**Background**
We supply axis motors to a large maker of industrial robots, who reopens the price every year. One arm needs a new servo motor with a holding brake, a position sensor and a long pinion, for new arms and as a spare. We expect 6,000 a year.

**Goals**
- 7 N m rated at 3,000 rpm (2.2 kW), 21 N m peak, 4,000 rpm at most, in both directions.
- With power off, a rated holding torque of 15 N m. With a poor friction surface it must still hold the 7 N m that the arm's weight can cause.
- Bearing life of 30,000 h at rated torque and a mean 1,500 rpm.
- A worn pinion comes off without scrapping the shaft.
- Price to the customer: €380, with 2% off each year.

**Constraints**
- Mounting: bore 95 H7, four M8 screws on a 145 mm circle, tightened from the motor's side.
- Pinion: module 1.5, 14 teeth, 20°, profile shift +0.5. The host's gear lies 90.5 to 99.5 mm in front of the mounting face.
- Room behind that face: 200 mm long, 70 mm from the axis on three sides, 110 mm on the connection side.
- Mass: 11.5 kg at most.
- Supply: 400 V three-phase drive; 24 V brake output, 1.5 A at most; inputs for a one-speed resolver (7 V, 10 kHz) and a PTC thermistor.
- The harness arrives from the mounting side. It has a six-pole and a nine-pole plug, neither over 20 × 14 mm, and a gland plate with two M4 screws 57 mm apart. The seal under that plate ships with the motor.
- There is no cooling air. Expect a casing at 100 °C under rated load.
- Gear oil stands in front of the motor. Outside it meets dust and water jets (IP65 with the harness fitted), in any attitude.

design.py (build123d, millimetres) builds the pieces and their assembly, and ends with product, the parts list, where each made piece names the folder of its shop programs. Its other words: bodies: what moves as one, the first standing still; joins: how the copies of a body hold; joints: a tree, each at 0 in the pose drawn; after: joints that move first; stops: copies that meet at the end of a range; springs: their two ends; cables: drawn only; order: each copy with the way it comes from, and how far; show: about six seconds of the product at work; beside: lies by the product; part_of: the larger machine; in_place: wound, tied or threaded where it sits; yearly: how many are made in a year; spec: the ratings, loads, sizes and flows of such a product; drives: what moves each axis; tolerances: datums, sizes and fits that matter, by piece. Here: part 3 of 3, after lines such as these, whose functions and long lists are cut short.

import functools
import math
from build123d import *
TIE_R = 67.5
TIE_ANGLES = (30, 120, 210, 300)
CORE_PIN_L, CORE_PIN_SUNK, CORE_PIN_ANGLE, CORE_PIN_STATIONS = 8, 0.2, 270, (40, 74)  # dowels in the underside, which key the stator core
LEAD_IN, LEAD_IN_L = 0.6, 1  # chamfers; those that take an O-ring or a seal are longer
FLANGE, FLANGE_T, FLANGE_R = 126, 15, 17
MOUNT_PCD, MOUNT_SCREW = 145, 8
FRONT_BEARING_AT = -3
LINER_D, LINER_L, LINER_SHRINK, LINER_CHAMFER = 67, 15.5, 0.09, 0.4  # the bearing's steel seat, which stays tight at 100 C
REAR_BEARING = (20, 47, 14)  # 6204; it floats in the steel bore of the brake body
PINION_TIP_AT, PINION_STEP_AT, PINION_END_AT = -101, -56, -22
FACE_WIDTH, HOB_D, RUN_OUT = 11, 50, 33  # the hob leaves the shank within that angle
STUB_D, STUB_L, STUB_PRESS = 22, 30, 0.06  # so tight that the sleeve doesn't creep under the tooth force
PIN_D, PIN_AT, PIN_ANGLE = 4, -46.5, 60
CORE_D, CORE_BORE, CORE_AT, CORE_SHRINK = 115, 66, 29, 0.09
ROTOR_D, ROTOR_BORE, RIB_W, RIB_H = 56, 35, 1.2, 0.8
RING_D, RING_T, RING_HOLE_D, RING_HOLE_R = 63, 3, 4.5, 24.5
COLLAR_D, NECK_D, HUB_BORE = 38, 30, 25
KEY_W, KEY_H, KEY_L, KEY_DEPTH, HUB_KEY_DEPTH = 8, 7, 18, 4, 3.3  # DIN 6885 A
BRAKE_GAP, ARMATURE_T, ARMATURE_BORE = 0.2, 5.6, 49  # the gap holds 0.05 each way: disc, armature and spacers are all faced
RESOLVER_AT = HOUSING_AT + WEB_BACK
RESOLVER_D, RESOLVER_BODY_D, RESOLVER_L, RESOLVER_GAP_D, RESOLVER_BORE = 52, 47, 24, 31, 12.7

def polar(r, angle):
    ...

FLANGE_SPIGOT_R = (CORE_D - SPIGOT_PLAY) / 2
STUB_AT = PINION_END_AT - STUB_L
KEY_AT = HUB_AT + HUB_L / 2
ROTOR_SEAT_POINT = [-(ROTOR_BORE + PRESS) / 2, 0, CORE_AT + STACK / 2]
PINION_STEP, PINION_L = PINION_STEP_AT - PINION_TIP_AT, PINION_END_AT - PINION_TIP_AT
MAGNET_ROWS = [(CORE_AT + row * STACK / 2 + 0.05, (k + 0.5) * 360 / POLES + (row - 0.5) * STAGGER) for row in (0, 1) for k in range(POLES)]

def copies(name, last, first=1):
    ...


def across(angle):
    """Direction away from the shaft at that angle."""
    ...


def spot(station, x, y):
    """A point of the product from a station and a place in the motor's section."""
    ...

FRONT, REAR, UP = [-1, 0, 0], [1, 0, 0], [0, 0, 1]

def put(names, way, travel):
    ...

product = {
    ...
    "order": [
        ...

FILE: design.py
        {"group": "rotor", "steps": [
            {"put": ["Shaft-1"]},
            put("Pinion-1", FRONT, 35),  # the bare shaft stands on its collar; the fixture clocks it by its keyway, and the pinion by its cross hole
            put("Pinion pin-1", across(PIN_ANGLE), 30),
            put("Balance ring-1", REAR, 150),
            put("@front pack", REAR, 150),
            put("@rear pack", REAR, 120),
            put("Balance ring-2", REAR, 95),
            *[put(f"Magnet-{k + 1}", across(a), 15) for k, (_, a) in enumerate(MAGNET_ROWS)],
            {"put": ["Magnet band-1"], "in_place": "wound"},
            put("Key-1", across(0), 25),
            put("Brake hub-1", REAR, 85),
            put("Hub circlip-1", REAR, 65),
            put(["Rear bearing inner ring-1", "Rear bearing outer ring-1"], REAR, 60),
        ]},
        {"group": "front end", "steps": [
            {"put": ["Front flange-1"]},
            put("Bearing liner-1", REAR, 35),  # into the flange at 150 C; when both are cold, its bore is finished true to the pilot
            put(["Front bearing outer ring-1", "Front bearing inner ring-1"], REAR, 35),
            put("Bearing retainer-1", REAR, 20),
            put(copies("Retainer screw", 3), REAR, 25),
            put("Front O-ring-1", REAR, 15),
            put("@rotor", REAR, 135),  # a tube through the seal's seat backs the inner ring, so the balls take no force
            put("Bearing circlip-1", FRONT, 100),
        ]},
        {"group": "brake", "steps": [
            {"put": ["Brake body-1"]},
            put("Coil cup-1", FRONT, 20),
            put("Brake coil-1", FRONT, 20),
            {"put": ["Potting-1"], "in_place": "poured"},
            put(copies("Brake spring", 6), FRONT, 20),
            put("Armature-1", FRONT, 10),
            put(copies("Brake spacer", 3), FRONT, 15),
            put("Friction disc-1", FRONT, 10),  # on a centring plug; the springs then keep it there
            put("Brake plate-1", FRONT, 10),
            put(copies("Plate screw", 3), FRONT, 25),
        ]},
        {"group": "rear end", "steps": [
            {"put": ["Rear housing-1"]},
            put("@brake", FRONT, 30),
            put(copies("Brake screw", 3), REAR, 25),
            put("Wave washer-1", FRONT, 45),  # with grease, into the brake's bore
        ]},
        {"group": "sockets", "steps": [
            {"put": ["Socket bracket-1"]},
            put(["Power socket-1", "Signal socket-1"], UP, 15),
        ]},
        {"put": ["Frame-1"]},
        put(copies("Core pin", len(CORE_PIN_STATIONS)), across(CORE_PIN_ANGLE), 10),
        put("@wound stator", FRONT, 90),  # into the frame at 150 C, with epoxy on the core and in the resin bed; cured at 130 C
        put("Dowel-1", FRONT, 12),
        put("Dowel-2", REAR, 15),
        put("Rear O-ring-1", REAR, 10),
        put("@rear end", REAR, 30),  # the stator is still empty, so its leads are drawn through notch and window in full view
        put(copies("Rear washer", 4), REAR, 50),
        put(copies("Rear screw", 4), REAR, 75),
        # Lowered between centres into the upright motor. The rear bearing enters 15 before the end, the spigot 13.5, the dowel 5;
        # for the last 3 the pinion is turned until the hub's chamfered teeth drop into the disc.
        put("@front end", FRONT, 165),
        put(copies("Front washer", 4), FRONT, 100),
        put(copies("Front screw", 4), FRONT, 115),
        put(["Resolver rotor-1", "Resolver stator-1"], REAR, 35),
        put("Resolver nut-1", REAR, 12),
        put(copies("Resolver clamp", 3), REAR, 25),
        put(copies("Clamp screw", 3), REAR, 30),
        put("Earth terminal-1", REAR, 30),
        put("Earth washer-1", REAR, 30),
        put("Earth screw-1", REAR, 40),
        put("@sockets", REAR, 32),
        put(copies("Bracket screw", 2), REAR, 40),
        put("Cover gasket-1", REAR, 25),
        put("Cover-1", REAR, 25),
        put(copies("Cover screw", 5), REAR, 40),
        put("Entry film-1", FRONT, 10),
        put("Shaft seal-1", FRONT, 100),  # over a thin sleeve that covers teeth, cross hole and blend
        put("Pilot O-ring-1", FRONT, 100),
        put(["Box gasket-1", "Warning label-1"], UP, 20),
    ],
    # the fits that hold by their interference alone: pinion on stub, balance rings on the rotor's seat, liner in the flange
    "tolerances": {
        "Pinion": {"features": [{"at": [STUB_D / 2, 0, PINION_L - STUB_L / 2], "size": "JS6"}]},
        "Shaft": {"datums": [[(RESOLVER_BORE + REAR_BEARING[0]) / 4, 0, RESOLVER_AT], ROTOR_SEAT_POINT, [HUB_BORE / 2 - KEY_DEPTH, 0, KEY_AT]],
                  "features": [{"at": [-(STUB_D + STUB_PRESS) / 2, 0, STUB_AT + STUB_L / 2], "size": "js5"}, {"at": ROTOR_SEAT_POINT, "size": "h6"}]},
        "Balance ring": {"features": [{"at": [ROTOR_BORE / 2, 0, RING_T / 2], "size": "H7"}]},
        "Bearing liner": {"features": [{"at": [(LINER_D + LINER_SHRINK) / 2, 0, LINER_L / 2], "size": [0, 0.02]}]},
        "Front flange": {"datums": [[0, (CORE_D + FLANGE) / 4, FLANGE_T], [0, FLANGE_SPIGOT_R, FLANGE_T + LEAD_IN_L], [*polar(TIE_R, TIE_ANGLES[0]), FLANGE_T - LEAD_IN_L]],
                         "features": [{"at": [LINER_D / 2, 0, FRONT_BEARING_AT + LINER_L / 2], "size": "H7"}]},
    },
    "beside": ["Box gasket-1", "Warning label-1"],
    "show": [
        {"move": {"brake": BRAKE_GAP}, "seconds": 0.5},
        {"move": {"rotor": 720}, "seconds": 2.5},
        {"move": {"rotor": 180}, "seconds": 1.5},
        {"move": {"rotor": 360}, "seconds": 1},
        {"move": {"brake": 0}, "seconds": 0.5},
    ],
    "spec": {
        "grams": 10160,
        "volts": 400,
        "watts": 2200,
        # peak torque, and the tooth force that it puts on the pinion
        "loads": [{"joint": "rotor", "newton_metres": 21}, {"on": "Pinion-1", "newtons": 2130, "way": [0, 0, -1], "at": spot(PINION_TIP_AT + FACE_WIDTH / 2, 0, 0)}],
        "mates": [["Front flange-1", f"PCD {MOUNT_PCD}"]],
    },
}
